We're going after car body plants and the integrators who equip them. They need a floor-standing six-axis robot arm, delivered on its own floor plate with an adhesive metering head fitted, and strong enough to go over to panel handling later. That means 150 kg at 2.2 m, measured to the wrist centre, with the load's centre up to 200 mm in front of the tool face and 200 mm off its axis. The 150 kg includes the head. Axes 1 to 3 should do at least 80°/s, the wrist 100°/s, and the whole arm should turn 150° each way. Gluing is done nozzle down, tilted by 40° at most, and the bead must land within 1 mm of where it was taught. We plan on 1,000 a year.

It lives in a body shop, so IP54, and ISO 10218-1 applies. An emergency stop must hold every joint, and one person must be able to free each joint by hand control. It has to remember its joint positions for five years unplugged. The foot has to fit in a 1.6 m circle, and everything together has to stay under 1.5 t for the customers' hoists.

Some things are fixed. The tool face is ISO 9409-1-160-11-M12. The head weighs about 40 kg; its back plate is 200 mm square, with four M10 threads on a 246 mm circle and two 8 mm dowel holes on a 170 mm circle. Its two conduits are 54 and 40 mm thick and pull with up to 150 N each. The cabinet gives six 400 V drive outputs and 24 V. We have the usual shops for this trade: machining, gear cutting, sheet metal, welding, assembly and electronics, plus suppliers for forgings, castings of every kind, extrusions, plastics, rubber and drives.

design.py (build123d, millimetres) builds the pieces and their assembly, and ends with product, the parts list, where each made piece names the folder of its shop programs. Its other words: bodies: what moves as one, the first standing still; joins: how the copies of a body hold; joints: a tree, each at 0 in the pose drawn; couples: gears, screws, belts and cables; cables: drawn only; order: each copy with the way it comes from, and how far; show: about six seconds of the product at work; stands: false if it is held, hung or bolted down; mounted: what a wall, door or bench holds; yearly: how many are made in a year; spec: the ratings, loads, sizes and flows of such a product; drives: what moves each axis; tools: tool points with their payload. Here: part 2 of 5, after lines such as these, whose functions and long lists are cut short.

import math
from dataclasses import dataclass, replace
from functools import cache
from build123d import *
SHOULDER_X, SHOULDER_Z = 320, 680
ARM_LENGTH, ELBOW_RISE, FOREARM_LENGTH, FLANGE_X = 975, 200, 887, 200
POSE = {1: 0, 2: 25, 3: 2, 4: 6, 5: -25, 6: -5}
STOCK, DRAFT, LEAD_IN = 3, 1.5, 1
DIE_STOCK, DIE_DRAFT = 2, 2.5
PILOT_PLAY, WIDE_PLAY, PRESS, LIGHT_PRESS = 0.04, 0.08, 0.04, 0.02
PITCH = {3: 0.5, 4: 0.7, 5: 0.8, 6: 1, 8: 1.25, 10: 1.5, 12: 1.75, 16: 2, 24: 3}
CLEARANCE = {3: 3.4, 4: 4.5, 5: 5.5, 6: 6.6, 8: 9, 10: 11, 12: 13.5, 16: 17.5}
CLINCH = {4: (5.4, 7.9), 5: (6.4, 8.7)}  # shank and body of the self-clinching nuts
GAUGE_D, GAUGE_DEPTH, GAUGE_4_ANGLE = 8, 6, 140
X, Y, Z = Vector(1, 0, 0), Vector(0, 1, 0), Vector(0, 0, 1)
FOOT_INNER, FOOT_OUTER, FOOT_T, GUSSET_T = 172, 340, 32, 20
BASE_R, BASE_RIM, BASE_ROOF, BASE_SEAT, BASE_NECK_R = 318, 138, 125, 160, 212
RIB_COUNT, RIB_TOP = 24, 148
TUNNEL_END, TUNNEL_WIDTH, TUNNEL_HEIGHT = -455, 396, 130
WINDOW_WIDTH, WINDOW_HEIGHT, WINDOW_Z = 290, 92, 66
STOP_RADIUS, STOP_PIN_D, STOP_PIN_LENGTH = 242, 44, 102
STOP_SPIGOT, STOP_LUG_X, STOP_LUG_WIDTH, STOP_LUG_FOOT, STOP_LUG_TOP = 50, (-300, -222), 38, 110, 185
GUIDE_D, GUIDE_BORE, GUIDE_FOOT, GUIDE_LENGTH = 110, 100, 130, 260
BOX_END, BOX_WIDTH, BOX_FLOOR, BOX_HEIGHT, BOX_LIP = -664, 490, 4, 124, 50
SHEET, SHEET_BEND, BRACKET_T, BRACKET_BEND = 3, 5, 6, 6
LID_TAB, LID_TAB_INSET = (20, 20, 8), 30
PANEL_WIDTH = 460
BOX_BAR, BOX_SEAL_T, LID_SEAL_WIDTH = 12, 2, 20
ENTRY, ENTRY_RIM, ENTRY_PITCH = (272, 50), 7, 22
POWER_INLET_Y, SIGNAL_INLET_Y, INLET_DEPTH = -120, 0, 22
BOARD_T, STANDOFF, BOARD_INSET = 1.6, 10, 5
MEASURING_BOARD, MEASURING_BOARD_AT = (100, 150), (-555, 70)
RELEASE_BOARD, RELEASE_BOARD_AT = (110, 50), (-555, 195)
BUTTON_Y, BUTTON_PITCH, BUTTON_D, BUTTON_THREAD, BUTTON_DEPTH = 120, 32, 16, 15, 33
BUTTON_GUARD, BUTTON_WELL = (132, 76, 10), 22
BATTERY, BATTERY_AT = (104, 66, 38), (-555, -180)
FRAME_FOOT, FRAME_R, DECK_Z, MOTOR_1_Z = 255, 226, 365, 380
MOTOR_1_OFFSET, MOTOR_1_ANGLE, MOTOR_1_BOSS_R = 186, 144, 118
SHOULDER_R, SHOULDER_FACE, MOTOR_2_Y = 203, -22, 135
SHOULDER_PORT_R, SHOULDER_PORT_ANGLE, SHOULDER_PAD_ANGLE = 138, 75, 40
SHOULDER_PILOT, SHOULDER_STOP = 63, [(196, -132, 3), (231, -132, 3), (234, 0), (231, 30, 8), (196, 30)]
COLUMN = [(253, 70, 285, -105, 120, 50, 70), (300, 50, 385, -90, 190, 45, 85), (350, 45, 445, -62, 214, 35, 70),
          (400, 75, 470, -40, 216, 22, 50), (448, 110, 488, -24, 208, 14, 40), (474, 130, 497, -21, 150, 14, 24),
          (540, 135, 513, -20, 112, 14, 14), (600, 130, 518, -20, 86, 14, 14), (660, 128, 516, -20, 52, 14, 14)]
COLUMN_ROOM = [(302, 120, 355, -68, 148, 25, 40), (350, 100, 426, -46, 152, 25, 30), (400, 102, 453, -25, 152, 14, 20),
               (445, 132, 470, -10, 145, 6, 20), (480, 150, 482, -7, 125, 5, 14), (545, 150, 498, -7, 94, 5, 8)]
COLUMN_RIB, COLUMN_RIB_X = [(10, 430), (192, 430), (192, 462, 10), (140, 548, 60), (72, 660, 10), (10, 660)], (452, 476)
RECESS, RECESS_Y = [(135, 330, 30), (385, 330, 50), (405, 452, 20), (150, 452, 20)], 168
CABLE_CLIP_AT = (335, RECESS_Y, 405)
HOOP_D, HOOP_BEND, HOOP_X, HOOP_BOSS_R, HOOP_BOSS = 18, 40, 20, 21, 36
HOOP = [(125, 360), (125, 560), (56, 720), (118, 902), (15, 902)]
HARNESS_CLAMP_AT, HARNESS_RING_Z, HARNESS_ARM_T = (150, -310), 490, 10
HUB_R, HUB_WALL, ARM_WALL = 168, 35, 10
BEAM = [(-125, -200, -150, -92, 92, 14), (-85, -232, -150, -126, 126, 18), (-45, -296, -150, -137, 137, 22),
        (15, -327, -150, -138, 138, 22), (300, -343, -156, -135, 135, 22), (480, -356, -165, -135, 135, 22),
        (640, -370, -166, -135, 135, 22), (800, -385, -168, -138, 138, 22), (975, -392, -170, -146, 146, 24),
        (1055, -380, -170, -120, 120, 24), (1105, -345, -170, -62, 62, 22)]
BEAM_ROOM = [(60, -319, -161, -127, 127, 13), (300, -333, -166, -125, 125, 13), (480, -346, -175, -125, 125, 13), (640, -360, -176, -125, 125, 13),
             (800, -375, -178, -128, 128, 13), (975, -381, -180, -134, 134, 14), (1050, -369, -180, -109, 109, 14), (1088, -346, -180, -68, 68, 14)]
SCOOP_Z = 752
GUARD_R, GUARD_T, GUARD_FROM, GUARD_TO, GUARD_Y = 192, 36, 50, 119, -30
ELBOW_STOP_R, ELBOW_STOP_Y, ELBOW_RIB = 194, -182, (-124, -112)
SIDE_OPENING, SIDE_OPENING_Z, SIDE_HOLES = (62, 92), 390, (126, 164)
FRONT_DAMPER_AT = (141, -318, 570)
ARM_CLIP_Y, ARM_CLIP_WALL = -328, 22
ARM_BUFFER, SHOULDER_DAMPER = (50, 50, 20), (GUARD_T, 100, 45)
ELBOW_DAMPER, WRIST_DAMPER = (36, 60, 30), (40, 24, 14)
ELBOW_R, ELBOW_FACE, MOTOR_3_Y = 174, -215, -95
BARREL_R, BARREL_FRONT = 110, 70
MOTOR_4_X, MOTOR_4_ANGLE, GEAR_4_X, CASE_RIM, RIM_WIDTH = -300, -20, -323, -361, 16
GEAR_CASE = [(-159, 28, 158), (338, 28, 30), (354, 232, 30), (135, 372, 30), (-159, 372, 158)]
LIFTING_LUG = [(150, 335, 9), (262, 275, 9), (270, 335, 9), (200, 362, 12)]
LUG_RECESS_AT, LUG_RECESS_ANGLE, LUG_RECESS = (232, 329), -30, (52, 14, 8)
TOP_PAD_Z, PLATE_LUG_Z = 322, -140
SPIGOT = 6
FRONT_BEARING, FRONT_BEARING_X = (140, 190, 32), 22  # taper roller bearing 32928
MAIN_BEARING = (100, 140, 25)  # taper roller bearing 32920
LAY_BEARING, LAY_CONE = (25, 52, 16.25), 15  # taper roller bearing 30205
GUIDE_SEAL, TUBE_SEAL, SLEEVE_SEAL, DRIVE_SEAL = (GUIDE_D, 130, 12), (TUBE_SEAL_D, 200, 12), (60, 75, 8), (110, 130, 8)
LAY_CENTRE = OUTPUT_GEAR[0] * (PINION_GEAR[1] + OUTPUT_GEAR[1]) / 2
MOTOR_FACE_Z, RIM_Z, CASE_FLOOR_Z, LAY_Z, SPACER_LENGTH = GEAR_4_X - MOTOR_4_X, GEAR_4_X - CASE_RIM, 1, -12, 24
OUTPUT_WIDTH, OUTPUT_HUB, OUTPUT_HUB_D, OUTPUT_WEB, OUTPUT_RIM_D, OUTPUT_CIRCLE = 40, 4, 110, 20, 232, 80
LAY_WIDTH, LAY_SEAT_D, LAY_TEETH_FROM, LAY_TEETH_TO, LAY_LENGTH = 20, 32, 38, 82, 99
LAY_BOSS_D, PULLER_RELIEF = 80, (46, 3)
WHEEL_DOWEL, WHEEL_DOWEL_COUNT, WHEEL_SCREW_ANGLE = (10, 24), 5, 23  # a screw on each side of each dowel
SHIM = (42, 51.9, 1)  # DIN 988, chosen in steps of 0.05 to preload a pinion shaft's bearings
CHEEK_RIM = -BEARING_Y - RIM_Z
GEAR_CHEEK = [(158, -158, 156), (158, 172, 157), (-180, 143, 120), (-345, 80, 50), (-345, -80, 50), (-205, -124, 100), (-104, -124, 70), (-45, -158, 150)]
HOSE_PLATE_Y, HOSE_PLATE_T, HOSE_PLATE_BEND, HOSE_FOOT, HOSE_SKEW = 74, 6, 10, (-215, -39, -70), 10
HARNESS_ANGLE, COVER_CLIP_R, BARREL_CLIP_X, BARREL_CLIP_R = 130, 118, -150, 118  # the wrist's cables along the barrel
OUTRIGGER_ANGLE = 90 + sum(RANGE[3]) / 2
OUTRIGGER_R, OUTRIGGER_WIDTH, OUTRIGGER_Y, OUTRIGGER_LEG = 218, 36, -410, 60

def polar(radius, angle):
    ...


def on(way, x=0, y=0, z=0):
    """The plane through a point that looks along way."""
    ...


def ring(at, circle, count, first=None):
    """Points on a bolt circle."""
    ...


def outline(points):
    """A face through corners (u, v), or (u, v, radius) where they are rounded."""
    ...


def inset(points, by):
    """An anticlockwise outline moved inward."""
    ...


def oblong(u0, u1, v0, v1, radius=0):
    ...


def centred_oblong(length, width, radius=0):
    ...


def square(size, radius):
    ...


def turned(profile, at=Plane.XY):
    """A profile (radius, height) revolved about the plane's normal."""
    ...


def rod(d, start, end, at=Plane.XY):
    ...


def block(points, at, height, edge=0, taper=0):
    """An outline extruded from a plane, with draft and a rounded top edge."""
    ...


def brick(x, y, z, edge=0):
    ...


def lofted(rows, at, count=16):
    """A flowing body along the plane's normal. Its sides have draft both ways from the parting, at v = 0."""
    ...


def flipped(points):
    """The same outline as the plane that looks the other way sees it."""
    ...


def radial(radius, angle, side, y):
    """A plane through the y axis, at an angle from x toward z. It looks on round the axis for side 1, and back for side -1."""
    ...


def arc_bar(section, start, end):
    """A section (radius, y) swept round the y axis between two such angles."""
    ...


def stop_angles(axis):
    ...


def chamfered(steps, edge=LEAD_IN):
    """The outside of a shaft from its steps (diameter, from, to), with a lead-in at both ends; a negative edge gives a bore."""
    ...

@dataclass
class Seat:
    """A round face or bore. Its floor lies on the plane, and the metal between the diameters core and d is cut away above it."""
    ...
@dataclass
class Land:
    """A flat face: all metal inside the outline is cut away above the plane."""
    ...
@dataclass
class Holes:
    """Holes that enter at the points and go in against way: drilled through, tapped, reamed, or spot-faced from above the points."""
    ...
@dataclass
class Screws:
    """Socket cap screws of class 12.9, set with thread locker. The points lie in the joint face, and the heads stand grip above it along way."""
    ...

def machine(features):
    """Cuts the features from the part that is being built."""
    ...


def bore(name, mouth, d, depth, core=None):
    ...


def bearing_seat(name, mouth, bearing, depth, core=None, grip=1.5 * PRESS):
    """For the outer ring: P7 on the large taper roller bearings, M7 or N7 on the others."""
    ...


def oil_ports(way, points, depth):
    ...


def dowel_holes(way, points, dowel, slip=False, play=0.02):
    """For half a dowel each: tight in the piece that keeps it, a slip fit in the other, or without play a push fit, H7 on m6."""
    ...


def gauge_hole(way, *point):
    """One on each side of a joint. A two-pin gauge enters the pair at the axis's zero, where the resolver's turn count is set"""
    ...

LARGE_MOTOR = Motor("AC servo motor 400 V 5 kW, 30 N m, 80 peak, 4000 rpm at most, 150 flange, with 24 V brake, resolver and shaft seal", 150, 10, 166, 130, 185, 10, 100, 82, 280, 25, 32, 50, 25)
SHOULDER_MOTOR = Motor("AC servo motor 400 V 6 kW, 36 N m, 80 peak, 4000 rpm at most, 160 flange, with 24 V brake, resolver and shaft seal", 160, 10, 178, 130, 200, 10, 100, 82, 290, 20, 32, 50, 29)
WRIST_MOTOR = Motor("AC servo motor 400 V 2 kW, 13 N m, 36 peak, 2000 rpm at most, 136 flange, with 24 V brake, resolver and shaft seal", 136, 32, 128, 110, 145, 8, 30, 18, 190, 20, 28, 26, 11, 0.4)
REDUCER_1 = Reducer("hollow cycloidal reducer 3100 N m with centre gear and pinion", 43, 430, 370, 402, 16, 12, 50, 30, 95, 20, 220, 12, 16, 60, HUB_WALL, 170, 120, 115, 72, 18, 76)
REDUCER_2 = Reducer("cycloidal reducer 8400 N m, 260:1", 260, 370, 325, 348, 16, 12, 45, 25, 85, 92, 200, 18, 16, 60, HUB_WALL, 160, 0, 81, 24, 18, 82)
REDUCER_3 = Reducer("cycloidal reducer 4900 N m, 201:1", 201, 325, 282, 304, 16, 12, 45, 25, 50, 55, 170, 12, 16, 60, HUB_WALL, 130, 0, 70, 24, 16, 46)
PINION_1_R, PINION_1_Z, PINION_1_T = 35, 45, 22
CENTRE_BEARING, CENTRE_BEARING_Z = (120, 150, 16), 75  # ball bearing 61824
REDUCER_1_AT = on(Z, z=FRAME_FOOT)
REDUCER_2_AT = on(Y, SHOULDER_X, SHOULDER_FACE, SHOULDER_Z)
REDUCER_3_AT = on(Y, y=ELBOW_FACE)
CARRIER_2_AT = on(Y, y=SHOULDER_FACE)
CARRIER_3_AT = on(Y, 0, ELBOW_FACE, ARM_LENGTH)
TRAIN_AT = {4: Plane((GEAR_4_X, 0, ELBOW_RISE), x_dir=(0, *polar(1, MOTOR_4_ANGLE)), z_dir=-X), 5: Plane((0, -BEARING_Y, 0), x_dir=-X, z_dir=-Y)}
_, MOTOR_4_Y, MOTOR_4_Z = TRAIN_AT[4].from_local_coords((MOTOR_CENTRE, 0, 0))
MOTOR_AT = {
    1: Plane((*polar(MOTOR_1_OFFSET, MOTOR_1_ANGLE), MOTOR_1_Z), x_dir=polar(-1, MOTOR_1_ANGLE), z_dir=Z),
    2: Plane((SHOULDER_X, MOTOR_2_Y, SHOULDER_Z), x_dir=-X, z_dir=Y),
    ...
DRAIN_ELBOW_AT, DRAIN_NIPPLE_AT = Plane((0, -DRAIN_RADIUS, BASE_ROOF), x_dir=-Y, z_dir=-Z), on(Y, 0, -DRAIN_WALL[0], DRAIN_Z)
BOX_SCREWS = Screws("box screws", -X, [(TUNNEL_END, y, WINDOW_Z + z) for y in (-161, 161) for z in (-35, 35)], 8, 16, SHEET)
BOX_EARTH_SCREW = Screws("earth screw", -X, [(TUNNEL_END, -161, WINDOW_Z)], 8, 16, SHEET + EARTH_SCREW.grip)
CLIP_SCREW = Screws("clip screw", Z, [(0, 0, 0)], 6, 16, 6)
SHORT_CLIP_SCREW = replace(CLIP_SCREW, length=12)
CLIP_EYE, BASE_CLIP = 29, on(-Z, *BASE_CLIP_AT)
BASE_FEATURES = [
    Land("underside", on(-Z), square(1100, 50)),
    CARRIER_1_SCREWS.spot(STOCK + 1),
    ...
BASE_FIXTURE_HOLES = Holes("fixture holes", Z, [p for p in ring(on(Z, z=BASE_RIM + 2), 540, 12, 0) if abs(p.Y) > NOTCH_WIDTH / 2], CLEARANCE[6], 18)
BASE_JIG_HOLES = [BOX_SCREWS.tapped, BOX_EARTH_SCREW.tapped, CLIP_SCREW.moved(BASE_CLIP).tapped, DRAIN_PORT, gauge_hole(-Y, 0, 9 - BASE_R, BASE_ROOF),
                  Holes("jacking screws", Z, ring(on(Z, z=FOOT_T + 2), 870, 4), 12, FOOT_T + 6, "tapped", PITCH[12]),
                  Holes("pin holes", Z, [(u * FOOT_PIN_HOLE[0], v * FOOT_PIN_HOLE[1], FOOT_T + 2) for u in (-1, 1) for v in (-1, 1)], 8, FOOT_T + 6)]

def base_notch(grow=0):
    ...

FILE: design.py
@cache
def base_body():
    underside = Plane.XY.offset(-STOCK)
    with BuildPart() as foot:
        add(block(oblong(FOOT_INNER, FOOT_OUTER, FOOT_INNER, FOOT_OUTER, 20), underside, FOOT_T + 2 + STOCK, 7, 3))
        with BuildPart(mode=Mode.PRIVATE) as gusset:
            add(block(oblong(215, FOOT_OUTER - 8, FOOT_INNER + 12, FOOT_INNER + 12 + GUSSET_T), underside.offset(1), BASE_RIM + 5, 0, 1.2))
            add(block([(200, -10), (327, -10), (327, FOOT_T - 4), (266, BASE_RIM - 2.5, 20), (200, BASE_RIM - 2.5)], on(-Y, y=FOOT_OUTER), FOOT_OUTER), mode=Mode.INTERSECT)
            fillet([edge for edge in gusset.edges() if edge.center().Z > FOOT_T and edge.center().X > 220 and abs((edge % 0.5).Y) < 0.5], 5)
        for web in (gusset.part, block(oblong(230, 274, 130, 203), underside.offset(1), 128, 0, 5.5)):
            add(web)
            add(web.mirror(Plane((0, 0, 0), z_dir=(1, -1, 0))))
    with BuildPart() as body:
        add(turned([(0, -STOCK), (BASE_R, -STOCK), (BASE_R - 10, BASE_RIM, 10), (BASE_NECK_R + 2, BASE_RIM + 4, 10), (BASE_NECK_R, BASE_SEAT + STOCK), (0, BASE_SEAT + STOCK)]))
        with PolarLocations(0, 4):
            add(foot.part)
        add(block(oblong(TUNNEL_END - 30, -200, -TUNNEL_WIDTH / 2, TUNNEL_WIDTH / 2, 14), underside, TUNNEL_HEIGHT + STOCK, 6, DRAFT))
        split(bisect_by=on(X, TUNNEL_END))
        step = 360 / RIB_COUNT
        rib = block(oblong(BASE_NECK_R - 8, BASE_R - 14, -8, 8), Plane.XY.offset(BASE_RIM - 4), RIB_TOP - BASE_RIM + 4, 0, 18)
        with PolarLocations(0, RIB_COUNT - 2, 1.5 * step, 360 - 2 * step):
            add(rib)
        add(block(oblong(STOP_LUG_X[0] - 2, -200, -STOP_LUG_FOOT / 2, STOP_LUG_FOOT / 2, 12), Plane.XY.offset(BASE_ROOF), RIB_TOP + 2 - BASE_ROOF, 4, 3))
        add(block(oblong(*STOP_LUG_X, -STOP_LUG_WIDTH / 2, STOP_LUG_WIDTH / 2, 6), Plane.XY.offset(BASE_RIM), STOP_LUG_TOP - BASE_RIM, 3, DRAFT))
        add(base_notch(), mode=Mode.SUBTRACT)
    return body.part


@cache
def base_room():
    """Open underneath, with the cable tunnel to the rear"""
    with BuildPart() as room:
        add(turned([(0, -20), (BASE_R - 14, -20), (BASE_R - 24, BASE_ROOF + 1, 12), (150, BASE_ROOF + 3), (135, BASE_ROOF - STOCK),
                    (GUIDE_BORE / 2, BASE_ROOF - STOCK), (GUIDE_BORE / 2, BASE_SEAT + 20), (0, BASE_SEAT + 20)]))
        add([base_notch(14), block(oblong(-100, 45, -STOP_LUG_FOOT / 2, STOP_LUG_FOOT / 2, 15), BASE_CLIP.offset(-15), 15), rod(36, -20, 0, DRAIN_NIPPLE_AT)], mode=Mode.SUBTRACT)
        add(block(oblong(-WINDOW_WIDTH / 2, WINDOW_WIDTH / 2, -WINDOW_HEIGHT / 2, WINDOW_HEIGHT / 2, 15), on(-X, -200, 0, WINDOW_Z), 290))
    return room.part


def make_base():
    with BuildPart() as base:
        add(base_body())
        add(base_room(), mode=Mode.SUBTRACT)
        machine([*BASE_FEATURES, BASE_FIXTURE_HOLES, *BASE_JIG_HOLES])
    return base.part


# ---------------------------------------------------------------- connection box
def board_holes(size):
    return [(x * (size[0] / 2 - BOARD_INSET), y * (size[1] / 2 - BOARD_INSET), 0) for x in (-1, 1) for y in (-1, 1)]


def board_screws(size, at):
    """Through the board, and through the sheet behind it, into the standoffs."""
    return [Screws("board screws", Z, board_holes(size), 3, 6, BOARD_T).moved(at),
            Screws("standoff screws", -Z, board_holes(size), 3, 8, SHEET).moved(at.offset(-STANDOFF))]


PANEL_X = BOX_END - BOX_SEAL_T - SHEET
PANEL_AT = on(X, PANEL_X, 0, WINDOW_Z)
MEASURING_AT, RELEASE_AT = (on(Z, *place, BOX_FLOOR + STANDOFF) for place in (MEASURING_BOARD_AT, RELEASE_BOARD_AT))
MEASURING_SCREWS, RELEASE_SCREWS = board_screws(MEASURING_BOARD, MEASURING_AT), board_screws(RELEASE_BOARD, RELEASE_AT)
BUTTONS, BUTTONS_AT = [(column * BUTTON_PITCH, row * BUTTON_PITCH / 2) for row in (1, -1) for column in (1, 0, -1)], on(-X, PANEL_X, BUTTON_Y, WINDOW_Z)
BUTTON_HOLES = Holes("buttons", -X, [BUTTONS_AT.from_local_coords(point) for point in BUTTONS], BUTTON_D + 0.2, SHEET)
GUARD_SCREWS = Screws("guard screws", Z, [(side * (BUTTON_GUARD[0] / 2 - 10), 0, 0) for side in (-1, 1)], 4, 16, BUTTON_GUARD[2])
BAR_LENGTH, BAR_Z, BAR_SCREW_Y = BOX_WIDTH - 2 * BOX_LIP, (BOX_FLOOR, BOX_FLOOR + BOX_HEIGHT - BOX_BAR), (-70, 70)
PANEL_SCREWS = Screws("panel screws", -X, [(BOX_END, y, WINDOW_Z + z) for y in (-210, 210) for z in (-42, 42)], 5, 12, SHEET + BOX_SEAL_T)
BAR_SCREWS = replace(PANEL_SCREWS, points=[(BOX_END, y, z + BOX_BAR / 2) for y in BAR_SCREW_Y for z in BAR_Z])
POWER_INLET, SIGNAL_INLET = (120, 82), (36, 36)  # cut-outs
INLETS = [(POWER_INLET, on(-X, PANEL_X, POWER_INLET_Y, WINDOW_Z)), (SIGNAL_INLET, on(-X, PANEL_X, SIGNAL_INLET_Y, WINDOW_Z))]
ENTRY_AT, ENTRY_Y = on(-X, TUNNEL_END, 0, WINDOW_Z), {(axis, signal): ENTRY_PITCH * (axis + 6 * signal - 6.5) for axis in POSE for signal in (0, 1)}
BATTERY_SCREWS = Screws("battery screws", Z, [(side * (BATTERY[0] / 2 + 6), 0, 0) for side in (-1, 1)], 3, 8, 5)
LID_TABS = [*[(x, side * (BOX_WIDTH / 2 - SHEET - LID_TAB[1] / 2), 0) for x in (BOX_END + LID_TAB_INSET, TUNNEL_END - LID_TAB_INSET) for side in (-1, 1)],
            (TUNNEL_END - SHEET - LID_TAB[0] / 2, 0, 0)]
LID_SCREWS, LID_AT = replace(PANEL_SCREWS, name="lid screws", way=Z, points=[*LID_TABS, (BOX_END + BOX_BAR / 2, 0, 0)]), on(Z, z=BOX_FLOOR + BOX_HEIGHT)
LID_TAB_THREAD = Holes("lid screw", Z, [(0, 0, LID_TAB[2])], LID_SCREWS.m, LID_TAB[2] + 2, "tapped", PITCH[LID_SCREWS.m])
BAR_THREADS = [replace(LID_TAB_THREAD, way=way, points=points, depth=BOX_BAR + 2)
               for way, points in ((Z, [(0, 0, BOX_BAR)]), (Y, [(x, BOX_BAR / 2, BOX_BAR / 2) for x in BAR_SCREW_Y]))]
BATTERY_PLANE = on(Z, *BATTERY_AT, BOX_FLOOR)


def cable_d(axis, signal):
    """Resolver cables, and power cables of 4 and 0.75 mm2."""
    return 6 if signal else 16 if axis < 4 else 8


def inlet_screws(size):
    return Screws("inlet screws", Z, [(x * (size[0] / 2 + 7), y * (size[1] / 2 - 2), 0) for x in (-1, 1) for y in (-1, 1)], 4, 10, 4)


def clinch_holes(screws):
    return Holes(screws.name, screws.way, screws.points, CLINCH[screws.m][0], SHEET)


INLET_SCREWS = [inlet_screws(size).moved(at) for size, at in INLETS]
WALL_HOLES = [BOX_SCREWS.clear, BOX_EARTH_SCREW.clear]
PANEL_NUTS = [*INLET_SCREWS, GUARD_SCREWS.moved(BUTTONS_AT)]
PANEL_HOLES = [PANEL_SCREWS.clear, BAR_SCREWS.clear, BUTTON_HOLES, *map(clinch_holes, PANEL_NUTS)]
PANEL_PLAN = centred_oblong(PANEL_WIDTH, BOX_HEIGHT + 2 * (SHEET + BOX_SEAL_T), 6)
BOX_PLAN = oblong(BOX_END, TUNNEL_END, -BOX_WIDTH / 2, BOX_WIDTH / 2, SHEET_BEND + SHEET)
# edge, opening, holes and thickness
LID_GASKET = (BOX_PLAN, inset(BOX_PLAN, LID_SEAL_WIDTH), [(x, y, CLEARANCE[5]) for x, y, _ in LID_SCREWS.points], BOX_SEAL_T)
PANEL_GASKET = (PANEL_PLAN, centred_oblong(BAR_LENGTH, BOX_HEIGHT - 2 * BOX_BAR, 3),
                [(y, z - WINDOW_Z, CLEARANCE[5]) for _, y, z in PANEL_SCREWS.points + BAR_SCREWS.points], BOX_SEAL_T)


def make_box_wall():
    with BuildPart() as wall:
        with BuildSketch(Plane.XY.offset(BOX_FLOOR)):
            add(outline(BOX_PLAN))
            add(outline(inset(BOX_PLAN, SHEET)), mode=Mode.SUBTRACT)
            with Locations((BOX_END, 0)):
                Rectangle(4 * SHEET, BOX_WIDTH - 2 * BOX_LIP, mode=Mode.SUBTRACT)
        extrude(amount=BOX_HEIGHT)
        with BuildSketch(ENTRY_AT):
            RectangleRounded(*ENTRY, 10)
        extrude(amount=SHEET, mode=Mode.SUBTRACT)
        machine([*WALL_HOLES, clinch_holes(PANEL_SCREWS)])
    return wall.part


def make_box_lid():
    with BuildPart() as lid:
        extrude(Plane.XY.offset(BOX_SEAL_T) * outline(BOX_PLAN), SHEET)
        machine([LID_SCREWS.clear])
    return lid.part


def make_lid_tab():
    with BuildPart() as tab:
        with BuildSketch():
            Rectangle(*LID_TAB[:2])
        extrude(amount=LID_TAB[2])
        machine([LID_TAB_THREAD])
    return tab.part


def make_box_bar():
    """Two of them close the frame on which the gaskets lie."""
    with BuildPart() as bar:
        with BuildSketch():
            Rectangle(BAR_LENGTH, BOX_BAR)
        extrude(amount=BOX_BAR)
        machine(BAR_THREADS)
    return bar.part


def make_lid_gasket():
    return make_gasket(*LID_GASKET)


def make_panel_gasket():
    return make_gasket(*PANEL_GASKET)


def make_box_floor():
    with BuildPart() as floor:
        extrude(Plane.XY.offset(BOX_FLOOR - SHEET) * outline(BOX_PLAN), SHEET)
        machine([MEASURING_SCREWS[1].clear, RELEASE_SCREWS[1].clear, BATTERY_SCREWS.moved(BATTERY_PLANE).tapped])
    return floor.part


def make_connector_plate():
    with BuildPart() as plate:
        with BuildSketch(PANEL_AT):
            add(outline(PANEL_PLAN))
            for size, at in INLETS:
                with Locations((at.origin.Y, 0)):
                    RectangleRounded(*size, 4, mode=Mode.SUBTRACT)
        extrude(amount=SHEET)
        machine(PANEL_HOLES)
    return plate.part


def make_button_guard():
    """Each brake button lies 8 deep in a well of its own, where only a fingertip reaches it."""
    with BuildPart() as guard:
        with BuildSketch():
            RectangleRounded(*BUTTON_GUARD[:2], 8)
            with Locations(BUTTONS):
                Circle(BUTTON_WELL / 2, mode=Mode.SUBTRACT)
        extrude(amount=BUTTON_GUARD[2])
        machine([GUARD_SCREWS.clear])
    return guard.part


def make_board(size):
    with BuildPart() as board:
        with BuildSketch():
            Rectangle(*size)
            with Locations(board_holes(size)):
                Circle(1.6, mode=Mode.SUBTRACT)
        extrude(amount=BOARD_T)
    return board.part


def make_measurement_board():
    return make_board(MEASURING_BOARD)


def make_brake_release_board():
    return make_board(RELEASE_BOARD)


# ================================================================ frame
CASE_1_SCREWS = REDUCER_1.case_screws.moved(REDUCER_1_AT)
CASE_2_SCREWS = REDUCER_2.case_screws.moved(REDUCER_2_AT)
STOP_PIN_AT = on(-Z, STOP_RADIUS, 0, FRAME_FOOT)
STOP_PIN_SCREW = Screws("stop pin screw", Z, [(0, 0, -STOP_SPIGOT)], 10, 100, 82)
HARNESS_ARM_SCREWS = Screws("harness arm screws", Z, [(20, -178, DECK_Z), (70, -165, DECK_Z)], 8, 20, HARNESS_ARM_T)
HOOP_SCREW = Screws("hoop screw", Y, [(HOOP_X, HOOP[0][0] + HOOP_D / 2 + 13, DECK_Z + HOOP_BOSS / 2)], 8, 16, 3)
CLIP_PLANE = on(Y, *CABLE_CLIP_AT)
HARNESS_CLAMP_SCREW = Screws("harness clamp screw", -Z, [(*HARNESS_CLAMP_AT, DECK_Z + HARNESS_ARM_T)], 8, 20, HARNESS_ARM_T)
SHOULDER = on(Y, SHOULDER_X, 0, SHOULDER_Z)
SHOULDER_PORTS = oil_ports(Y, [SHOULDER.from_local_coords((*polar(SHOULDER_PORT_R, side * SHOULDER_PORT_ANGLE), MOTOR_2_Y)) for side in (-1, 1)], 42)
TURNTABLE_PORT = oil_ports(Z, [(-60, -130, DECK_Z)], 24)
FRAME_FEATURES = [
    Land("reducer 1 face", on(-Z, z=FRAME_FOOT), square(760, 50)),
    bore("reducer 1 pilot", on(-Z, z=FRAME_FOOT), REDUCER_1.body_d, REDUCER_1.rear + 1),
    CASE_1_SCREWS.tapped,
    bore("centre gear bearing", on(-Z, z=FRAME_FOOT + CENTRE_BEARING_Z), *CENTRE_BEARING[1:]),
    bore("stop pin seat", STOP_PIN_AT, STOP_PIN_D, STOP_SPIGOT, 0),
    STOP_PIN_SCREW.moved(STOP_PIN_AT).tapped,
    Seat("motor 1 face", MOTOR_AT[1], 2 * MOTOR_1_BOSS_R + 6, LARGE_MOTOR.pilot - 2 * STOCK),
    Seat("seal face", on(Z, z=MOTOR_1_Z), 168, GUIDE_D + 6),
    bore("motor 1 pilot", MOTOR_AT[1], LARGE_MOTOR.pilot, 6),
    bore("guide tube seal", on(Z, z=MOTOR_1_Z), GUIDE_SEAL[1], GUIDE_SEAL[2], GUIDE_D + 6),
    LARGE_MOTOR.screws.moved(MOTOR_AT[1]).tapped,
    Seat("reducer 2 face", on(-Y, *REDUCER_2_AT.origin), REDUCER_2.flange_d + 4, REDUCER_2.body_d - 2 * STOCK),
    bore("reducer 2 pilot", on(-Y, *REDUCER_2_AT.origin), REDUCER_2.body_d, SHOULDER_PILOT),
    CASE_2_SCREWS.tapped,
    Seat("motor 2 face", MOTOR_AT[2], 320, SHOULDER_MOTOR.pilot - 2 * STOCK),
    bore("motor 2 pilot", MOTOR_AT[2], SHOULDER_MOTOR.pilot, 6),
    replace(SHOULDER_MOTOR.screws.moved(MOTOR_AT[2]).tapped, run_out=1.7),  # blind, for the oil room lies behind them
    SHOULDER_PORTS,
]
FRAME_JIG_HOLES = [TURNTABLE_PORT, HARNESS_ARM_SCREWS.tapped, CLIP_SCREW.moved(CLIP_PLANE).tapped,
                   Holes("hoop seat", Z, [(HOOP_X, HOOP[0][0], DECK_Z + HOOP_BOSS)], HOOP_D, DECK_Z + HOOP_BOSS - HOOP[0][1], "reamed", point=118),
                   replace(HOOP_SCREW.tapped, depth=17),
                   Holes("lifting eye", X, [(SHOULDER_X + 54, 45, SHOULDER_Z + 210)], 12, 22, "tapped", PITCH[12]),
                   Holes("equipment thread", Y, [SHOULDER.from_local_coords((*polar(177, -15), 83))], 6, 12, "tapped", PITCH[6]),
                   gauge_hole(-Y, 0, 3 - FRAME_R, FRAME_FOOT + 14), gauge_hole(-X, SHOULDER_X - SHOULDER_R, -8, SHOULDER_Z)]


def shoulder_lug(points, right, left):
    """A lug on the shoulder drum, with draft both ways from the parting."""
    return [block(points, on(-Y, *SHOULDER.origin), right, 5, DRAFT), block(flipped(points), SHOULDER, left, 5, DRAFT)]


def shoulder_dampers(turns=(0, 0)):
    """Their seats on the two ends of the lower arm's guard, each with axis 2 at its turn."""
    y = GUARD_Y - SHOULDER_DAMPER[1] / 2
    return [radial(GUARD_R + GUARD_T / 2, angle - turn, side, y) for angle, side, turn in zip((GUARD_TO, GUARD_FROM), (1, -1), turns)]


def shoulder_stop():
    """The lug that these dampers meet with their whole faces."""
    back, forward = stop_angles(2)
    with BuildPart() as lug:
        add(arc_bar(SHOULDER_STOP, GUARD_TO - back, 360 + GUARD_FROM - forward))
        for seat in shoulder_dampers((back, forward)):
            split(bisect_by=seat.offset(SHOULDER_DAMPER[2]))
    return Pos(SHOULDER.origin) * lug.part


@cache
def frame_body():
    with BuildPart() as rib:
        add(block(oblong(*COLUMN_RIB_X, -700, -400), on(Y), 200, 0, 1.2))
        add(block(COLUMN_RIB, on(X, 400), 150), mode=Mode.INTERSECT)
    with BuildPart() as body:
        add(lofted(COLUMN, Plane.XY, 22))
        add(turned([(0, DECK_Z), (100, DECK_Z, 10), (104, 600), (0, 600)]), mode=Mode.SUBTRACT)
        add(block(RECESS, on(-Y, y=RECESS_Y + 60), 60, 8, 4), mode=Mode.SUBTRACT)
        add(rib.part)
        add(turned([(0, FRAME_FOOT - STOCK), (FRAME_R - 6, FRAME_FOOT - STOCK), (FRAME_R, 290, 40), (FRAME_R - 14, DECK_Z, 22), (84, DECK_Z, 4),
                    (80, MOTOR_1_Z + STOCK), (0, MOTOR_1_Z + STOCK)]))
        add(turned([(0, FRAME_FOOT + 25 - MOTOR_1_Z), (76, FRAME_FOOT + 25 - MOTOR_1_Z, 10), (82, -48, 14), (MOTOR_1_BOSS_R + 2, -32, 8), (MOTOR_1_BOSS_R, STOCK), (0, STOCK)], MOTOR_AT[1]))
        add(turned([(0, -5), (HOOP_BOSS_R + 1, -5), (HOOP_BOSS_R, HOOP_BOSS, 3), (0, HOOP_BOSS)], on(Z, HOOP_X, HOOP[0][0], DECK_Z)))
        add(turned([(0, SHOULDER_FACE - STOCK), (SHOULDER_R - 1, SHOULDER_FACE - STOCK, 4), (SHOULDER_R, 0), (SHOULDER_R - 1.5, 44, 6), (SHOULDER_R - 9, 48, 4),
                    (SHOULDER_R - 11, 78, 18), (168, 84, 6), (165, 118, 12), (146, 122, 4), (143, MOTOR_2_Y + STOCK), (0, MOTOR_2_Y + STOCK)], SHOULDER))
        add(shoulder_lug([(55, 150, 8), (55, 232, 12), (-62, 236, 20), (-205, 70, 20), (-150, 40, 8)], 21, 72))
        add(shoulder_stop())
        add([turned([(0, -22), (19, -22), (16, STOCK), (0, STOCK)], on(Y, *point)) for point in SHOULDER_PORTS.points])
        add(block(oblong(147, 171, -28, 28, 10), SHOULDER.rotated((0, -SHOULDER_PAD_ANGLE, 0)).offset(76), 48, 5, DRAFT))
        add(shoulder_lug(oblong(160, 212, -150, -120, 8), 24, 12))
    return body.part


@cache
def frame_room():
    """The two oil rooms and the hollow of the column"""
    pilot_1, pilot_2, motor = REDUCER_1.body_d / 2 - STOCK, REDUCER_2.body_d / 2 - STOCK, LARGE_MOTOR.pilot / 2 - STOCK
    hub, seat = FRAME_FOOT + CENTRE_BEARING_Z, CENTRE_BEARING[1] / 2 - STOCK
    step_1, step_2 = FRAME_FOOT + REDUCER_1.rear - 2, SHOULDER_FACE + SHOULDER_PILOT - STOCK
    relief, relief_end = REDUCER_2.body_d / 2 + STOCK, SHOULDER_FACE + REDUCER_2.rear + STOCK
    with BuildPart() as room:
        add(lofted(COLUMN_ROOM, Plane.XY, 10))
        add(turned([(0, -40), (190, -40), (190, 74), (162, 88), (162, 200), (0, 200)], SHOULDER), mode=Mode.SUBTRACT)
        add(turned([(0, 200), (196, 200), (196, DECK_Z + 2, 28), (120, DECK_Z + 2, 10), (120, 560), (0, 560)]), mode=Mode.SUBTRACT)
        add(block(oblong(-70, 44, -42, 42, 30), on(Z, *STOP_PIN_AT.origin), STOP_SPIGOT + 34, 12), mode=Mode.SUBTRACT)
        add(block(square(52, 16), on(X, 400, 8, 385), 110))
        add(rod(80, 0, 130, on(-Y, 330, 0, 378)))
        add(turned([(0, FRAME_FOOT - 30), (pilot_1, FRAME_FOOT - 30), (pilot_1, step_1), (172, step_1), (176, DECK_Z - 16, 12), (92, DECK_Z - 16), (90, hub), (seat, hub),
                    (seat, hub + CENTRE_BEARING[2] - STOCK), (GUIDE_D / 2 + STOCK, hub + CENTRE_BEARING[2] - STOCK), (GUIDE_D / 2 + STOCK, MOTOR_1_Z + 25), (0, MOTOR_1_Z + 25)]))
        add(rod(2 * motor, FRAME_FOOT + PINION_1_Z - 4 - MOTOR_1_Z, 25, MOTOR_AT[1]))
        add(turned([(0, SHOULDER_FACE - 30), (pilot_2, SHOULDER_FACE - 30), (pilot_2, step_2), (relief, step_2), (relief, relief_end), (148, relief_end),
                    (146, MOTOR_2_Y - 29, 16), (motor, MOTOR_2_Y - 29), (motor, MOTOR_2_Y + 30), (0, MOTOR_2_Y + 30)], SHOULDER))
    return room.part


def make_frame():
    with BuildPart() as frame:
        add(frame_body())
        add(frame_room(), mode=Mode.SUBTRACT)
        machine(FRAME_FEATURES + FRAME_JIG_HOLES)
    return frame.part


def make_turned(outside, inside=None, holes=()):
    inside = inside or [(0, outside[0][1]), (0, outside[-1][1])]
    with BuildPart() as piece:
        with BuildSketch(Plane.XZ):
            Polygon(*outside, *reversed(inside), align=None)
        revolve()
        machine(holes)
    return piece.part


STOP_PIN_SEAT, STOP_PIN_COUNTERBORE = STOP_PIN_SCREW.grip - STOP_SPIGOT, 18
STOP_PIN_OUTSIDE = chamfered([(STOP_PIN_D - WIDE_PLAY, -STOP_SPIGOT, STOP_PIN_LENGTH)])
STOP_PIN_INSIDE = chamfered([(CLEARANCE[STOP_PIN_SCREW.m], -STOP_SPIGOT, STOP_PIN_SEAT), (STOP_PIN_COUNTERBORE, STOP_PIN_SEAT, STOP_PIN_LENGTH)], 0)[1:-1]


def make_stop_pin():
    """In a crash at full speed it bends by 30 degrees at its socket's mouth, takes up 2.7 kJ, and is renewed."""
    return make_turned(STOP_PIN_OUTSIDE, STOP_PIN_INSIDE)


def make_cable_hoop():
    with BuildPart() as hoop:
        with BuildLine(on(X, HOOP_X)) as path:
            FilletPolyline(*HOOP, radius=HOOP_BEND)
        with BuildSketch(on(Z, HOOP_X, *HOOP[0])):
            Circle(HOOP_D / 2)
        sweep(path=path.line)
    return hoop.part


HARNESS_ARM = [(-12, -168, 12), (HARNESS_CLAMP_AT[0] - 22, HARNESS_CLAMP_AT[1] - 52, 20), (HARNESS_CLAMP_AT[0] + 48, HARNESS_CLAMP_AT[1] - 16, 20), (88, -142, 12)]


def make_harness_arm():
    with BuildPart() as arm:
        with BuildSketch(Plane.XY.offset(DECK_Z)):
            add(outline(HARNESS_ARM))
        extrude(amount=HARNESS_ARM_T)
        machine([HARNESS_ARM_SCREWS.clear, HARNESS_CLAMP_SCREW.clear])
    return arm.part


# ================================================================ lower arm
LOWER_HUB, UPPER_HUB = CARRIER_2_AT.offset(-REDUCER_2.output), CARRIER_3_AT.offset(-REDUCER_3.output)
CARRIER_2_SCREWS = REDUCER_2.carrier_screws.moved(CARRIER_2_AT)
CARRIER_3_SCREWS = REDUCER_3.carrier_screws.moved(CARRIER_3_AT)
BEAM_PLANE = Plane((0, 0, 0), x_dir=Y, z_dir=Z)
FRONT_DAMPER = on(X, *FRONT_DAMPER_AT)  # a buffer for equipment; no link reaches it
ARM_CLIP = Plane((0, ARM_CLIP_Y, SIDE_OPENING_Z), x_dir=Z, z_dir=Y)


def damper_screws(size):
    """Two in a wide damper, else one; they hold its steel foot."""
    return Screws("damper screws", Z, [(0, share * size[1], 0) for share in ((-0.25, 0.25) if size[1] > 50 else (0,))], 6, 16, 4)


SIDE_BOSSES = [(x * SIDE_HOLES[0] / 2, y, SIDE_OPENING_Z + z * SIDE_HOLES[1] / 2) for x in (-1, 1) for y, z in ((-155, -1), (-163, 1))]
LOWER_ARM_FEATURES = [
    Seat("shoulder face", LOWER_HUB, 2 * HUB_R + 6, REDUCER_2.spigot_d - 20),
    bore("shoulder pilot", LOWER_HUB, REDUCER_2.spigot_d, SPIGOT, REDUCER_2.spigot_d - 20),
    Seat("elbow face", UPPER_HUB, 256, REDUCER_3.spigot_d - 20),
    bore("elbow pilot", UPPER_HUB, REDUCER_3.spigot_d, SPIGOT, REDUCER_3.spigot_d - 20),
    *[Holes("carrier screws", Y, screws.points, CLEARANCE[16], HUB_WALL + STOCK) for screws in (CARRIER_2_SCREWS, CARRIER_3_SCREWS)],
    CARRIER_2_SCREWS.spot(STOCK + 1),
    CARRIER_3_SCREWS.spot(STOCK + 1),
]
LOWER_ARM_JIG_HOLES = [damper_screws(ARM_BUFFER).moved(FRONT_DAMPER).tapped, *[damper_screws(SHOULDER_DAMPER).moved(at).tapped for at in shoulder_dampers()],
                       gauge_hole(-X, -HUB_R, LOWER_HUB.origin.Y - 12, 0), gauge_hole(X, 146, UPPER_HUB.origin.Y - 14, ARM_LENGTH),
                       Holes("equipment threads", Y, SIDE_BOSSES, 12, 20, "tapped", PITCH[12]),
                       Holes("clip screw", -Y, [ARM_CLIP.offset(-ARM_CLIP_WALL).origin], CLIP_SCREW.m, ARM_CLIP_WALL + 3, "tapped", PITCH[CLIP_SCREW.m])]


def elbow_scoop(grow=0):
    """The step in the arm's inner side in which the elbow drum turns."""
    face = UPPER_HUB.origin.Y - 4 - grow
    return block([(face, SCOOP_Z + 12 - grow, 48 + grow), (-120, SCOOP_Z - 6 - grow), (-120, 1200), (face, 1200)], on(X, -200), 400)

def elbow_rib():
    """It stands in the scoop's rear corner, and the dampers of axis 3 meet its two sides"""
    (rear, front), inner, foot = ELBOW_RIB, ELBOW_R + 4, SCOOP_Z - 17 - ARM_LENGTH
    heel = polar(235, rear)
    points = [(*polar(inner, rear), 3), (*heel, 10), (heel[0], foot, 6), (foot / math.tan(math.radians(front)), foot, 6), (*polar(inner, front), 3)]
    return block(points, on(-Y, 0, ELBOW_STOP_Y + ELBOW_DAMPER[1] / 2, ARM_LENGTH), 124)


@cache
def lower_arm_body():
    guard = [(GUARD_R, -165), (GUARD_R + GUARD_T + 4, -165), (GUARD_R + GUARD_T, GUARD_Y, 4), (GUARD_R, GUARD_Y, 3)]
    with BuildPart() as body:
        add(lofted(BEAM, BEAM_PLANE, 40))
        add(elbow_scoop(), mode=Mode.SUBTRACT)
        add(turned([(0, -100), (HUB_R - 4, -100, 22), (HUB_R, STOCK), (0, STOCK)], LOWER_HUB))
        add(turned([(0, -20), (126, -20), (122, STOCK), (0, STOCK)], UPPER_HUB))
        add(arc_bar(guard, GUARD_FROM, GUARD_TO))
        add(elbow_rib())
        add(block(square(ARM_BUFFER[0] + 10, 8), FRONT_DAMPER.offset(-16), 16, 2, 5))
        add([turned([(0, -8), (16, -8), (12, 0), (0, 0)], on(Y, *point)) for point in SIDE_BOSSES])
    return body.part


@cache
def lower_arm_room():
    """The hollow of the beam, open at both hubs for the screws and the harness"""
    floor = -HUB_WALL - STOCK
    with BuildPart() as room:
        add(lofted(BEAM_ROOM, BEAM_PLANE, 24))
        add(elbow_scoop(ARM_WALL + 2), mode=Mode.SUBTRACT)
        add([rod(216, floor + 1, 10, UPPER_HUB), rod(30, -24, 0, FRONT_DAMPER), rod(66, -ARM_CLIP_WALL, 0, ARM_CLIP)], mode=Mode.SUBTRACT)
        core = REDUCER_2.spigot_d / 2 - 10
        add(turned([(0, -265), (118, -265), (118, -86), (HUB_R - 18, -74, 14), (HUB_R - 16, floor, 14), (core, floor), (core, 30), (0, 30)], LOWER_HUB))
        core = REDUCER_3.spigot_d / 2 - 10
        add(turned([(0, -160), (102, -160), (102, floor), (core, floor), (core, 30), (0, 30)], UPPER_HUB))
        with BuildSketch(on(Y, 0, -200, SIDE_OPENING_Z)):
            Ellipse(SIDE_OPENING[0] / 2, SIDE_OPENING[1] / 2)
        extrude(amount=70)
    return room.part


def make_lower_arm():
    with BuildPart() as arm:
        add(lower_arm_body())
        add(lower_arm_room(), mode=Mode.SUBTRACT)
        machine(LOWER_ARM_FEATURES + LOWER_ARM_JIG_HOLES)
    return arm.part


# ================================================================ arm housing
def along_rim(points, at, shares):
    """Points on the middle line of a cover's rim."""
    line = outline(inset(points, RIM_WIDTH / 2 + 0.5)).outer_wire()
    return [at.from_local_coords((round(p.X), round(p.Y), 0)) for p in (line.position_at(share) for share in shares)]


def on_tube(way, x):
    return on(way, x, 0, ELBOW_RISE)


def on_lay(axis, z, side=1):
    """On the axis of a train's pinion shaft, looking toward its cover, or for side -1 away from it."""
    return on(TRAIN_AT[axis].z_dir * side, *TRAIN_AT[axis].from_local_coords((LAY_CENTRE, 0, z)))


def cup_seat(mouth, depth):
    """Bored in one set-up with the dowel holes. A puller hooks behind the cup in the relief."""
    d, relief = PULLER_RELIEF
    return [Seat("puller relief", mouth.offset(-depth - relief), d, 0, depth + relief), bearing_seat("pinion bearing seat", mouth, LAY_BEARING, depth, d, PRESS)]


CUP_BACKS = (LAY_Z + LAY_CONE - LAY_BEARING[2], LAY_Z + LAY_LENGTH - LAY_CONE + LAY_BEARING[2])
COVER_SCREW_COUNT, DOWEL = 14, (6, 16)
SCREW_SHARES = [k / COVER_SCREW_COUNT for k in range(COVER_SCREW_COUNT)]
DOWEL_SHARES = [share + 0.5 / COVER_SCREW_COUNT for share in (0, 0.5)]
CASE_3_SCREWS = REDUCER_3.case_screws.moved(REDUCER_3_AT)
COVER_4_SCREWS = Screws("cover screws", -X, along_rim(GEAR_CASE, on(X, CASE_RIM), SCREW_SHARES), 6, 45, 30)
COVER_4_DOWELS = along_rim(GEAR_CASE, on(X, CASE_RIM), DOWEL_SHARES)
HOSE_BRACKET_SCREWS = Screws("hose bracket screws", Z, [(x, y, TOP_PAD_Z) for x in (-195, -66) for y in (-18, 10)], 12, 20, HOSE_PLATE_T)
USER_BRACKET_SCREWS = Screws("cable bracket screws", Z, [(-10, y, TOP_PAD_Z) for y in (-18, 10)], 8, 16, BRACKET_T)
CABLE_PLATE_SCREWS = Screws("cable plate screws", -Z, [(5, y, PLATE_LUG_Z) for y in (-58, -28)], 8, 16, BRACKET_T)
ELBOW_PORTS = oil_ports(Y, ring(MOTOR_AT[3].offset(STOCK), 208, 2, 0), 38)
ELBOW_DAMPERS = [radial(ELBOW_STOP_R, face + turn, side, ELBOW_STOP_Y).offset(-ELBOW_DAMPER[2]) for face, turn, side in zip(ELBOW_RIB, stop_angles(3), (1, -1))]
OUTRIGGER_WAY, HARNESS_WAY = X.rotate(Axis.Y, -OUTRIGGER_ANGLE), Y.rotate(Axis.X, HARNESS_ANGLE)
OUTRIGGER_AT = Plane(OUTRIGGER_WAY * OUTRIGGER_R + Y * ELBOW_STOP_Y, -Y, OUTRIGGER_WAY)
OUTRIGGER_SCREWS = Screws("outrigger screws", Z, [(side * 17, 0, 0) for side in (-1, 1)], 8, 20, BRACKET_T)
BARREL_CLIP = on(HARNESS_WAY, *on_tube(X, BARREL_CLIP_X).origin + HARNESS_WAY * BARREL_CLIP_R)
ARM_HOUSING_FEATURES = [
    Land("cover face", on(-X, CASE_RIM, 100, ELBOW_RISE), oblong(-330, 330, -250, 250, 30)),
    Seat("rear bearing face", on_tube(-X, GEAR_4_X + 2), 176, MAIN_BEARING[1] - 2 * STOCK),
    bearing_seat("rear bearing seat", on_tube(-X, GEAR_4_X + 2), MAIN_BEARING, MAIN_BEARING[2] - 2),
    *cup_seat(on_lay(4, CASE_FLOOR_Z), CASE_FLOOR_Z - CUP_BACKS[0]),
    COVER_4_SCREWS.tapped,
    dowel_holes(-X, COVER_4_DOWELS, DOWEL),
    Seat("barrel face", on_tube(X, BARREL_FRONT), 2 * BARREL_R + 14, FRONT_BEARING[1] - 2 * STOCK, STOCK + 1),
    bore("tube seal seat", on_tube(X, BARREL_FRONT), *TUBE_SEAL[1:], FRONT_BEARING[1] - 2 * STOCK),
    bearing_seat("front bearing seat", on_tube(X, BARREL_FRONT - TUBE_SEAL[2]), FRONT_BEARING, BARREL_FRONT - TUBE_SEAL[2] - FRONT_BEARING_X),
    Land("motor 4 face", MOTOR_AT[4], square(WRIST_MOTOR.size + 6, 30)),
    bore("motor 4 pilot", MOTOR_AT[4], WRIST_MOTOR.pilot, 6, 60),
    WRIST_MOTOR.screws.moved(MOTOR_AT[4]).tapped,
    Seat("reducer 3 face", on(-Y, y=ELBOW_FACE), 2 * ELBOW_R + 6, REDUCER_3.body_d - 2 * STOCK),
    bore("reducer 3 pilot", on(-Y, y=ELBOW_FACE), REDUCER_3.body_d, REDUCER_3.rear + 1),
    CASE_3_SCREWS.tapped,
    Land("motor 3 face", MOTOR_AT[3], square(LARGE_MOTOR.size + 14, 26)),
    bore("motor 3 pilot", MOTOR_AT[3], LARGE_MOTOR.pilot, 6),
    LARGE_MOTOR.screws.moved(MOTOR_AT[3]).tapped,
]
ARM_HOUSING_JIG_HOLES = [ELBOW_PORTS, HOSE_BRACKET_SCREWS.tapped, USER_BRACKET_SCREWS.tapped, CABLE_PLATE_SCREWS.tapped,
                         OUTRIGGER_SCREWS.moved(OUTRIGGER_AT).tapped, SHORT_CLIP_SCREW.moved(BARREL_CLIP).tapped,
                         *[damper_screws(ELBOW_DAMPER).moved(at).tapped for at in ELBOW_DAMPERS],
                         gauge_hole(X, ELBOW_R, ELBOW_FACE + 14, 0),
                         gauge_hole(Vector(0, *polar(1, GAUGE_4_ANGLE)), *on_tube(X, 54).from_local_coords(polar(BARREL_R + 3, GAUGE_4_ANGLE)))]


def elbow_lug(seat):
    """On the elbow drum, behind a damper"""
    length, width, _ = ELBOW_DAMPER
    return block([(-60, 0), (length / 2, 0), (10, 26, 20), (-40, 62), (-60, 62)], Plane(seat.origin, seat.x_dir, seat.y_dir).offset(-width / 2), width)


@cache
def arm_housing_body():
    front, rim, side = BARREL_FRONT + STOCK, CASE_RIM - STOCK, MOTOR_3_Y + STOCK
    with BuildPart() as body:
        add(block([(-250, -250, 40), (45, -250, 30), (62, -100, 24), (-130, -60, 30), (-250, -130, 40)], on(Y, y=-115), 22))
        add(block([(-250, 130, 40), (-130, 60, 30), (62, 100, 24), (45, 250, 30), (-250, 250, 40)], on(-Y, y=-115), 30, 14, 12))
        add(block(flipped([(-222, 146, 20), (-128, 92, 20), (30, 122, 16), (20, 222, 16), (-222, 222, 20)]), on(Y, y=-146), 28, 8, 5), mode=Mode.SUBTRACT)
        add(turned([(0, ELBOW_FACE - STOCK), (ELBOW_R, ELBOW_FACE - STOCK), (ELBOW_R, -168, 20), (146, -138, 30), (142, side, 16), (0, side)], on(Y)))
        add(brick((100, 200), (-150, -98), (-112, -42), 14))
        add([elbow_lug(seat) for seat in ELBOW_DAMPERS])
        add(block(centred_oblong(ELBOW_DAMPER[1] - 2, OUTRIGGER_WIDTH), OUTRIGGER_AT.offset(-60), 60))
        add(brick((-28, 38), (-125, -10), (PLATE_LUG_Z, PLATE_LUG_Z + 24), 4))
        add(rod(2 * BARREL_R + 10, front - 1, 260, on_tube(X, 0)), mode=Mode.SUBTRACT)
        add(turned([(0, -320), (BARREL_R + 26, -320), (BARREL_R + 25, -303), (BARREL_R + 6, -300, 14), (BARREL_R - 2, 30, 6), (BARREL_R + 3, 38, 4), (BARREL_R + 2, front), (0, front + 5)], on_tube(X, 0)))
        add(brick((-112, 112), (side, 150), (0, 96)), mode=Mode.SUBTRACT)
        add(block(GEAR_CASE, on(X, rim), MOTOR_4_X - 5 - rim, 10, 1.2))
        add(block(oblong(90, MOTOR_4_Y + 80, MOTOR_4_Z - 73, MOTOR_4_Z + 82, 16), on(X, MOTOR_4_X - 12), 12 + STOCK, 3, 5))
        add(block(LIFTING_LUG, on(X, rim), 40, 5, 1.2))
        add(block(centred_oblong(*LUG_RECESS[:2], 6), on(-X, rim + 41, *LUG_RECESS_AT).rotated((LUG_RECESS_ANGLE, 0, 0)), LUG_RECESS[2] + 1, 2, 10), mode=Mode.SUBTRACT)
        add(brick((MOTOR_4_X - 10, 16), (-38, 34), (TOP_PAD_Z - 30, TOP_PAD_Z), 4))
        add(turned([(0, -14), (42, -14), (20, 0), (0, 0)], BARREL_CLIP))
    return body.part


@cache
def arm_housing_room():
    """Gear case, barrel and the oil room of axis 3"""
    rear, front = MAIN_BEARING[1] / 2 - STOCK, FRONT_BEARING[1] / 2 - STOCK
    rear_step, front_step = GEAR_4_X + MAIN_BEARING[2] - STOCK, FRONT_BEARING_X + STOCK
    pilot, motor, step = REDUCER_3.body_d / 2 - STOCK, LARGE_MOTOR.pilot / 2 - STOCK, ELBOW_FACE + REDUCER_3.rear - 2
    with BuildPart() as room:
        add(block(inset(GEAR_CASE, RIM_WIDTH - 0.5), on(X, CASE_RIM - 20), MOTOR_4_X - 17 - CASE_RIM + 20, 4, 1.2))
        add(rod(170, 0, 20, on_tube(X, GEAR_4_X + 2 - STOCK)), mode=Mode.SUBTRACT)
        add(rod(LAY_BOSS_D, -20, 0, on_lay(4, CASE_FLOOR_Z)), mode=Mode.SUBTRACT)
        add([rod(20, -24, -10, on(X, *point)) for point in WRIST_MOTOR.screws.moved(MOTOR_AT[4]).points], mode=Mode.SUBTRACT)
        add(rod(60, -30, 25, MOTOR_AT[4]))
        add(turned([(0, -340), (rear, -340), (rear, rear_step), (rear - 4, rear_step), (rear - 4, -285), (94, -262, 20), (93, -5, 10), (front - 5, 8),
                    (front - 5, front_step), (front, front_step), (front, BARREL_FRONT + 35), (0, BARREL_FRONT + 35)], on_tube(X, 0)))
        add(turned([(0, ELBOW_FACE - 30), (pilot, ELBOW_FACE - 30), (pilot, step), (124, step), (122, MOTOR_3_Y - 31, 8), (motor, MOTOR_3_Y - 31),
                    (motor, MOTOR_3_Y + 25), (0, MOTOR_3_Y + 25)], on(Y)))
    return room.part


def make_arm_housing():
    with BuildPart() as housing:
        add(arm_housing_body())
        add(arm_housing_room(), mode=Mode.SUBTRACT)
        machine(ARM_HOUSING_FEATURES + ARM_HOUSING_JIG_HOLES)
    return housing.part


# ---------------------------------------------------------------- gear covers
# They lie metal on metal, on anaerobic flange sealant; ribs tie the pinion shaft's boss to the rim.
GEAR_COVER_DEPTH, GEAR_COVER_WALL, LAY_BOSS, SLEEVE_BOSS = 34, 9, 74, 48
COVER_RIB_T, COVER_RIB_END = 11, 10
COVER_RIBS = {4: (1, 3, 4, 6, 8, 9, 11), 5: (1, 3, 6, 7, 9, 11, 12)}  # the screws after which a rib meets the rim
COVER_4_AT, COVER_5_AT = on(-X, CASE_RIM), on(-Y, y=CHEEK_RIM)
COVER_4_BOSSES = [(on_lay(4, RIM_Z), LAY_BOSS_D, LAY_BOSS), (on_tube(-X, CASE_RIM), 96, SLEEVE_BOSS)]
COVER_5_BOSSES = [(on_lay(5, RIM_Z), LAY_BOSS_D, LAY_BOSS)]
COVER_TOP = GEAR_COVER_DEPTH + GEAR_COVER_WALL
PORT_TOP = COVER_TOP + 5
COVER_4_PORTS = oil_ports(-X, [(CASE_RIM - PORT_TOP, 110, 335), (CASE_RIM - PORT_TOP, 290, 66)], 18)
COVER_5_PORTS = oil_ports(-Y, [(-40, CHEEK_RIM - PORT_TOP, z) for z in (-115, 115)], 18)
COVER_CLIP = Plane(on_tube(X, CASE_RIM - PORT_TOP - 3).origin + HARNESS_WAY * COVER_CLIP_R, HARNESS_WAY, -X)
COVER_5_SCREWS = Screws("cover screws", -Y, along_rim(GEAR_CHEEK, COVER_5_AT, SCREW_SHARES), 6, 45, 30)
COVER_5_DOWELS = along_rim(GEAR_CHEEK, COVER_5_AT, DOWEL_SHARES)
SLEEVE_SEAL_AT = on_tube(X, CASE_RIM - GEAR_COVER_DEPTH)
COVER_4_RIBS, COVER_5_RIBS = (along_rim(points, at, [(k + 0.5) / COVER_SCREW_COUNT for k in COVER_RIBS[axis]])
                              for axis, points, at in ((4, GEAR_CASE, on(X, CASE_RIM)), (5, GEAR_CHEEK, COVER_5_AT)))


def cover_rib(boss, end):
    """It falls from the boss to a point of the rim."""
    at, run, height = Plane(boss.origin, end - boss.origin, boss.z_dir).offset(COVER_TOP - 1), round((end - boss.origin).length) - 3, LAY_BOSS - COVER_TOP - 4
    knee = LAY_BOSS_D / 2 + 10
    with BuildPart() as rib:
        add(block(oblong(knee - 20, run, -COVER_RIB_T / 2, COVER_RIB_T / 2, 5), Plane.XY, height, 0, DIE_DRAFT))
        split(bisect_by=Plane((knee, 0, height), z_dir=(COVER_RIB_END - height, 0, knee - run)))
    return at * rib.part


def gear_cover_body(points, at, bosses, pads, ribs):
    with BuildPart() as body:
        add(block(points, at.offset(-DIE_STOCK), COVER_TOP + DIE_STOCK, 5, 2))
        for place, d, height in bosses:
            add(turned([(0, COVER_TOP - 2), (d / 2 + 3, COVER_TOP - 2), (d / 2, height, 4), (0, height)], place))
        add([turned([(0, -12), (15, -12), (13, 0, 2), (0, 0)], Plane(point, z_dir=at.z_dir)) for point in pads])
        add([cover_rib(bosses[0][0], end) for end in ribs])
    return body.part


def gear_cover_room(points, at):
    return block(inset(points, RIM_WIDTH - 0.5), at.offset(-DIE_STOCK - 1), GEAR_COVER_DEPTH + DIE_STOCK + 1, 3, 2)


def gear_cover_features(axis, screws, dowels, ports):
    joint, inside = on_lay(axis, RIM_Z, -1), RIM_Z + GEAR_COVER_DEPTH
    return [Land("joint face", joint, square(1000, 30), DIE_STOCK), *cup_seat(on_lay(axis, inside, -1), CUP_BACKS[1] + SHIM[2] - inside),
            dowel_holes(joint.z_dir, dowels, DOWEL, slip=True, play=0), screws.clear_from_joint, screws.spot(COVER_TOP - screws.grip + 1), ports]


COVER_4_FEATURES = [*gear_cover_features(4, COVER_4_SCREWS, COVER_4_DOWELS, COVER_4_PORTS),
                    Seat("sleeve passage", on_tube(X, CASE_RIM - SLEEVE_BOSS - 0.5), SLEEVE_SEAL[0] + 4, 0, SLEEVE_BOSS - GEAR_COVER_DEPTH + 0.5),
                    bore("sleeve seal", SLEEVE_SEAL_AT, SLEEVE_SEAL[1], SLEEVE_SEAL[2], SLEEVE_SEAL[0] + 4), SHORT_CLIP_SCREW.moved(COVER_CLIP).tapped]
COVER_4_PADS = [*COVER_4_PORTS.points, COVER_CLIP.origin]
COVER_5_FEATURES = gear_cover_features(5, COVER_5_SCREWS, COVER_5_DOWELS, COVER_5_PORTS)


def make_axis_4_gear_cover():
    with BuildPart() as cover:
        add(gear_cover_body(flipped(GEAR_CASE), COVER_4_AT, COVER_4_BOSSES, COVER_4_PADS, COVER_4_RIBS))
        add(gear_cover_room(flipped(GEAR_CASE), COVER_4_AT), mode=Mode.SUBTRACT)
        machine(COVER_4_FEATURES)
    return cover.part


def make_axis_5_gear_cover():
    with BuildPart() as cover:
        add(gear_cover_body(GEAR_CHEEK, COVER_5_AT, COVER_5_BOSSES, COVER_5_PORTS.points, COVER_5_RIBS))
        add(gear_cover_room(GEAR_CHEEK, COVER_5_AT), mode=Mode.SUBTRACT)
        machine(COVER_5_FEATURES)
    return cover.part


def make_gasket(edge, opening, holes, thickness):
    """The cover's screws squeeze it by a fifth; it is drawn as cut"""
    with BuildPart() as gasket:
        with BuildSketch():
            add(outline(edge))
            add(outline(opening), mode=Mode.SUBTRACT)
            for x, y, d in holes:
                with Locations((x, y)):
                    Circle(d / 2, mode=Mode.SUBTRACT)
        extrude(amount=thickness)
    return gasket.part


# ---------------------------------------------------------------- tube shaft, along its own z
# The dowels alone carry the motor's peak, 2090 N m, at 133 MPa of shear
WHEEL_DOWELS = ring(Plane.XY, OUTPUT_CIRCLE, WHEEL_DOWEL_COUNT, 0)
WHEEL_BOLTS = [point for side in (-1, 1) for point in ring(Plane.XY, OUTPUT_CIRCLE, WHEEL_DOWEL_COUNT, side * WHEEL_SCREW_ANGLE)]
WHEEL_SCREWS = Screws("wheel screws", Z, WHEEL_BOLTS, 10, 35, OUTPUT_WEB).moved(on(Z, z=OUTPUT_HUB))


def wheel_dowels(joint, side):
    """Their holes in the piece under a joint face, or for side -1 in the piece that is put on it."""
    return dowel_holes(joint.z_dir * side, [joint.from_local_coords(point) for point in WHEEL_DOWELS], WHEEL_DOWEL, slip=side < 0, play=0)


TUBE_END = GEAR_4_X - SPACER_LENGTH - OUTPUT_HUB
TUBE_SHOULDER, TUBE_COLLAR = FRONT_BEARING_X + FRONT_BEARING[2], BARREL_FRONT + 4
WHEEL_4_AT = on(-Z, z=TUBE_END + OUTPUT_HUB)
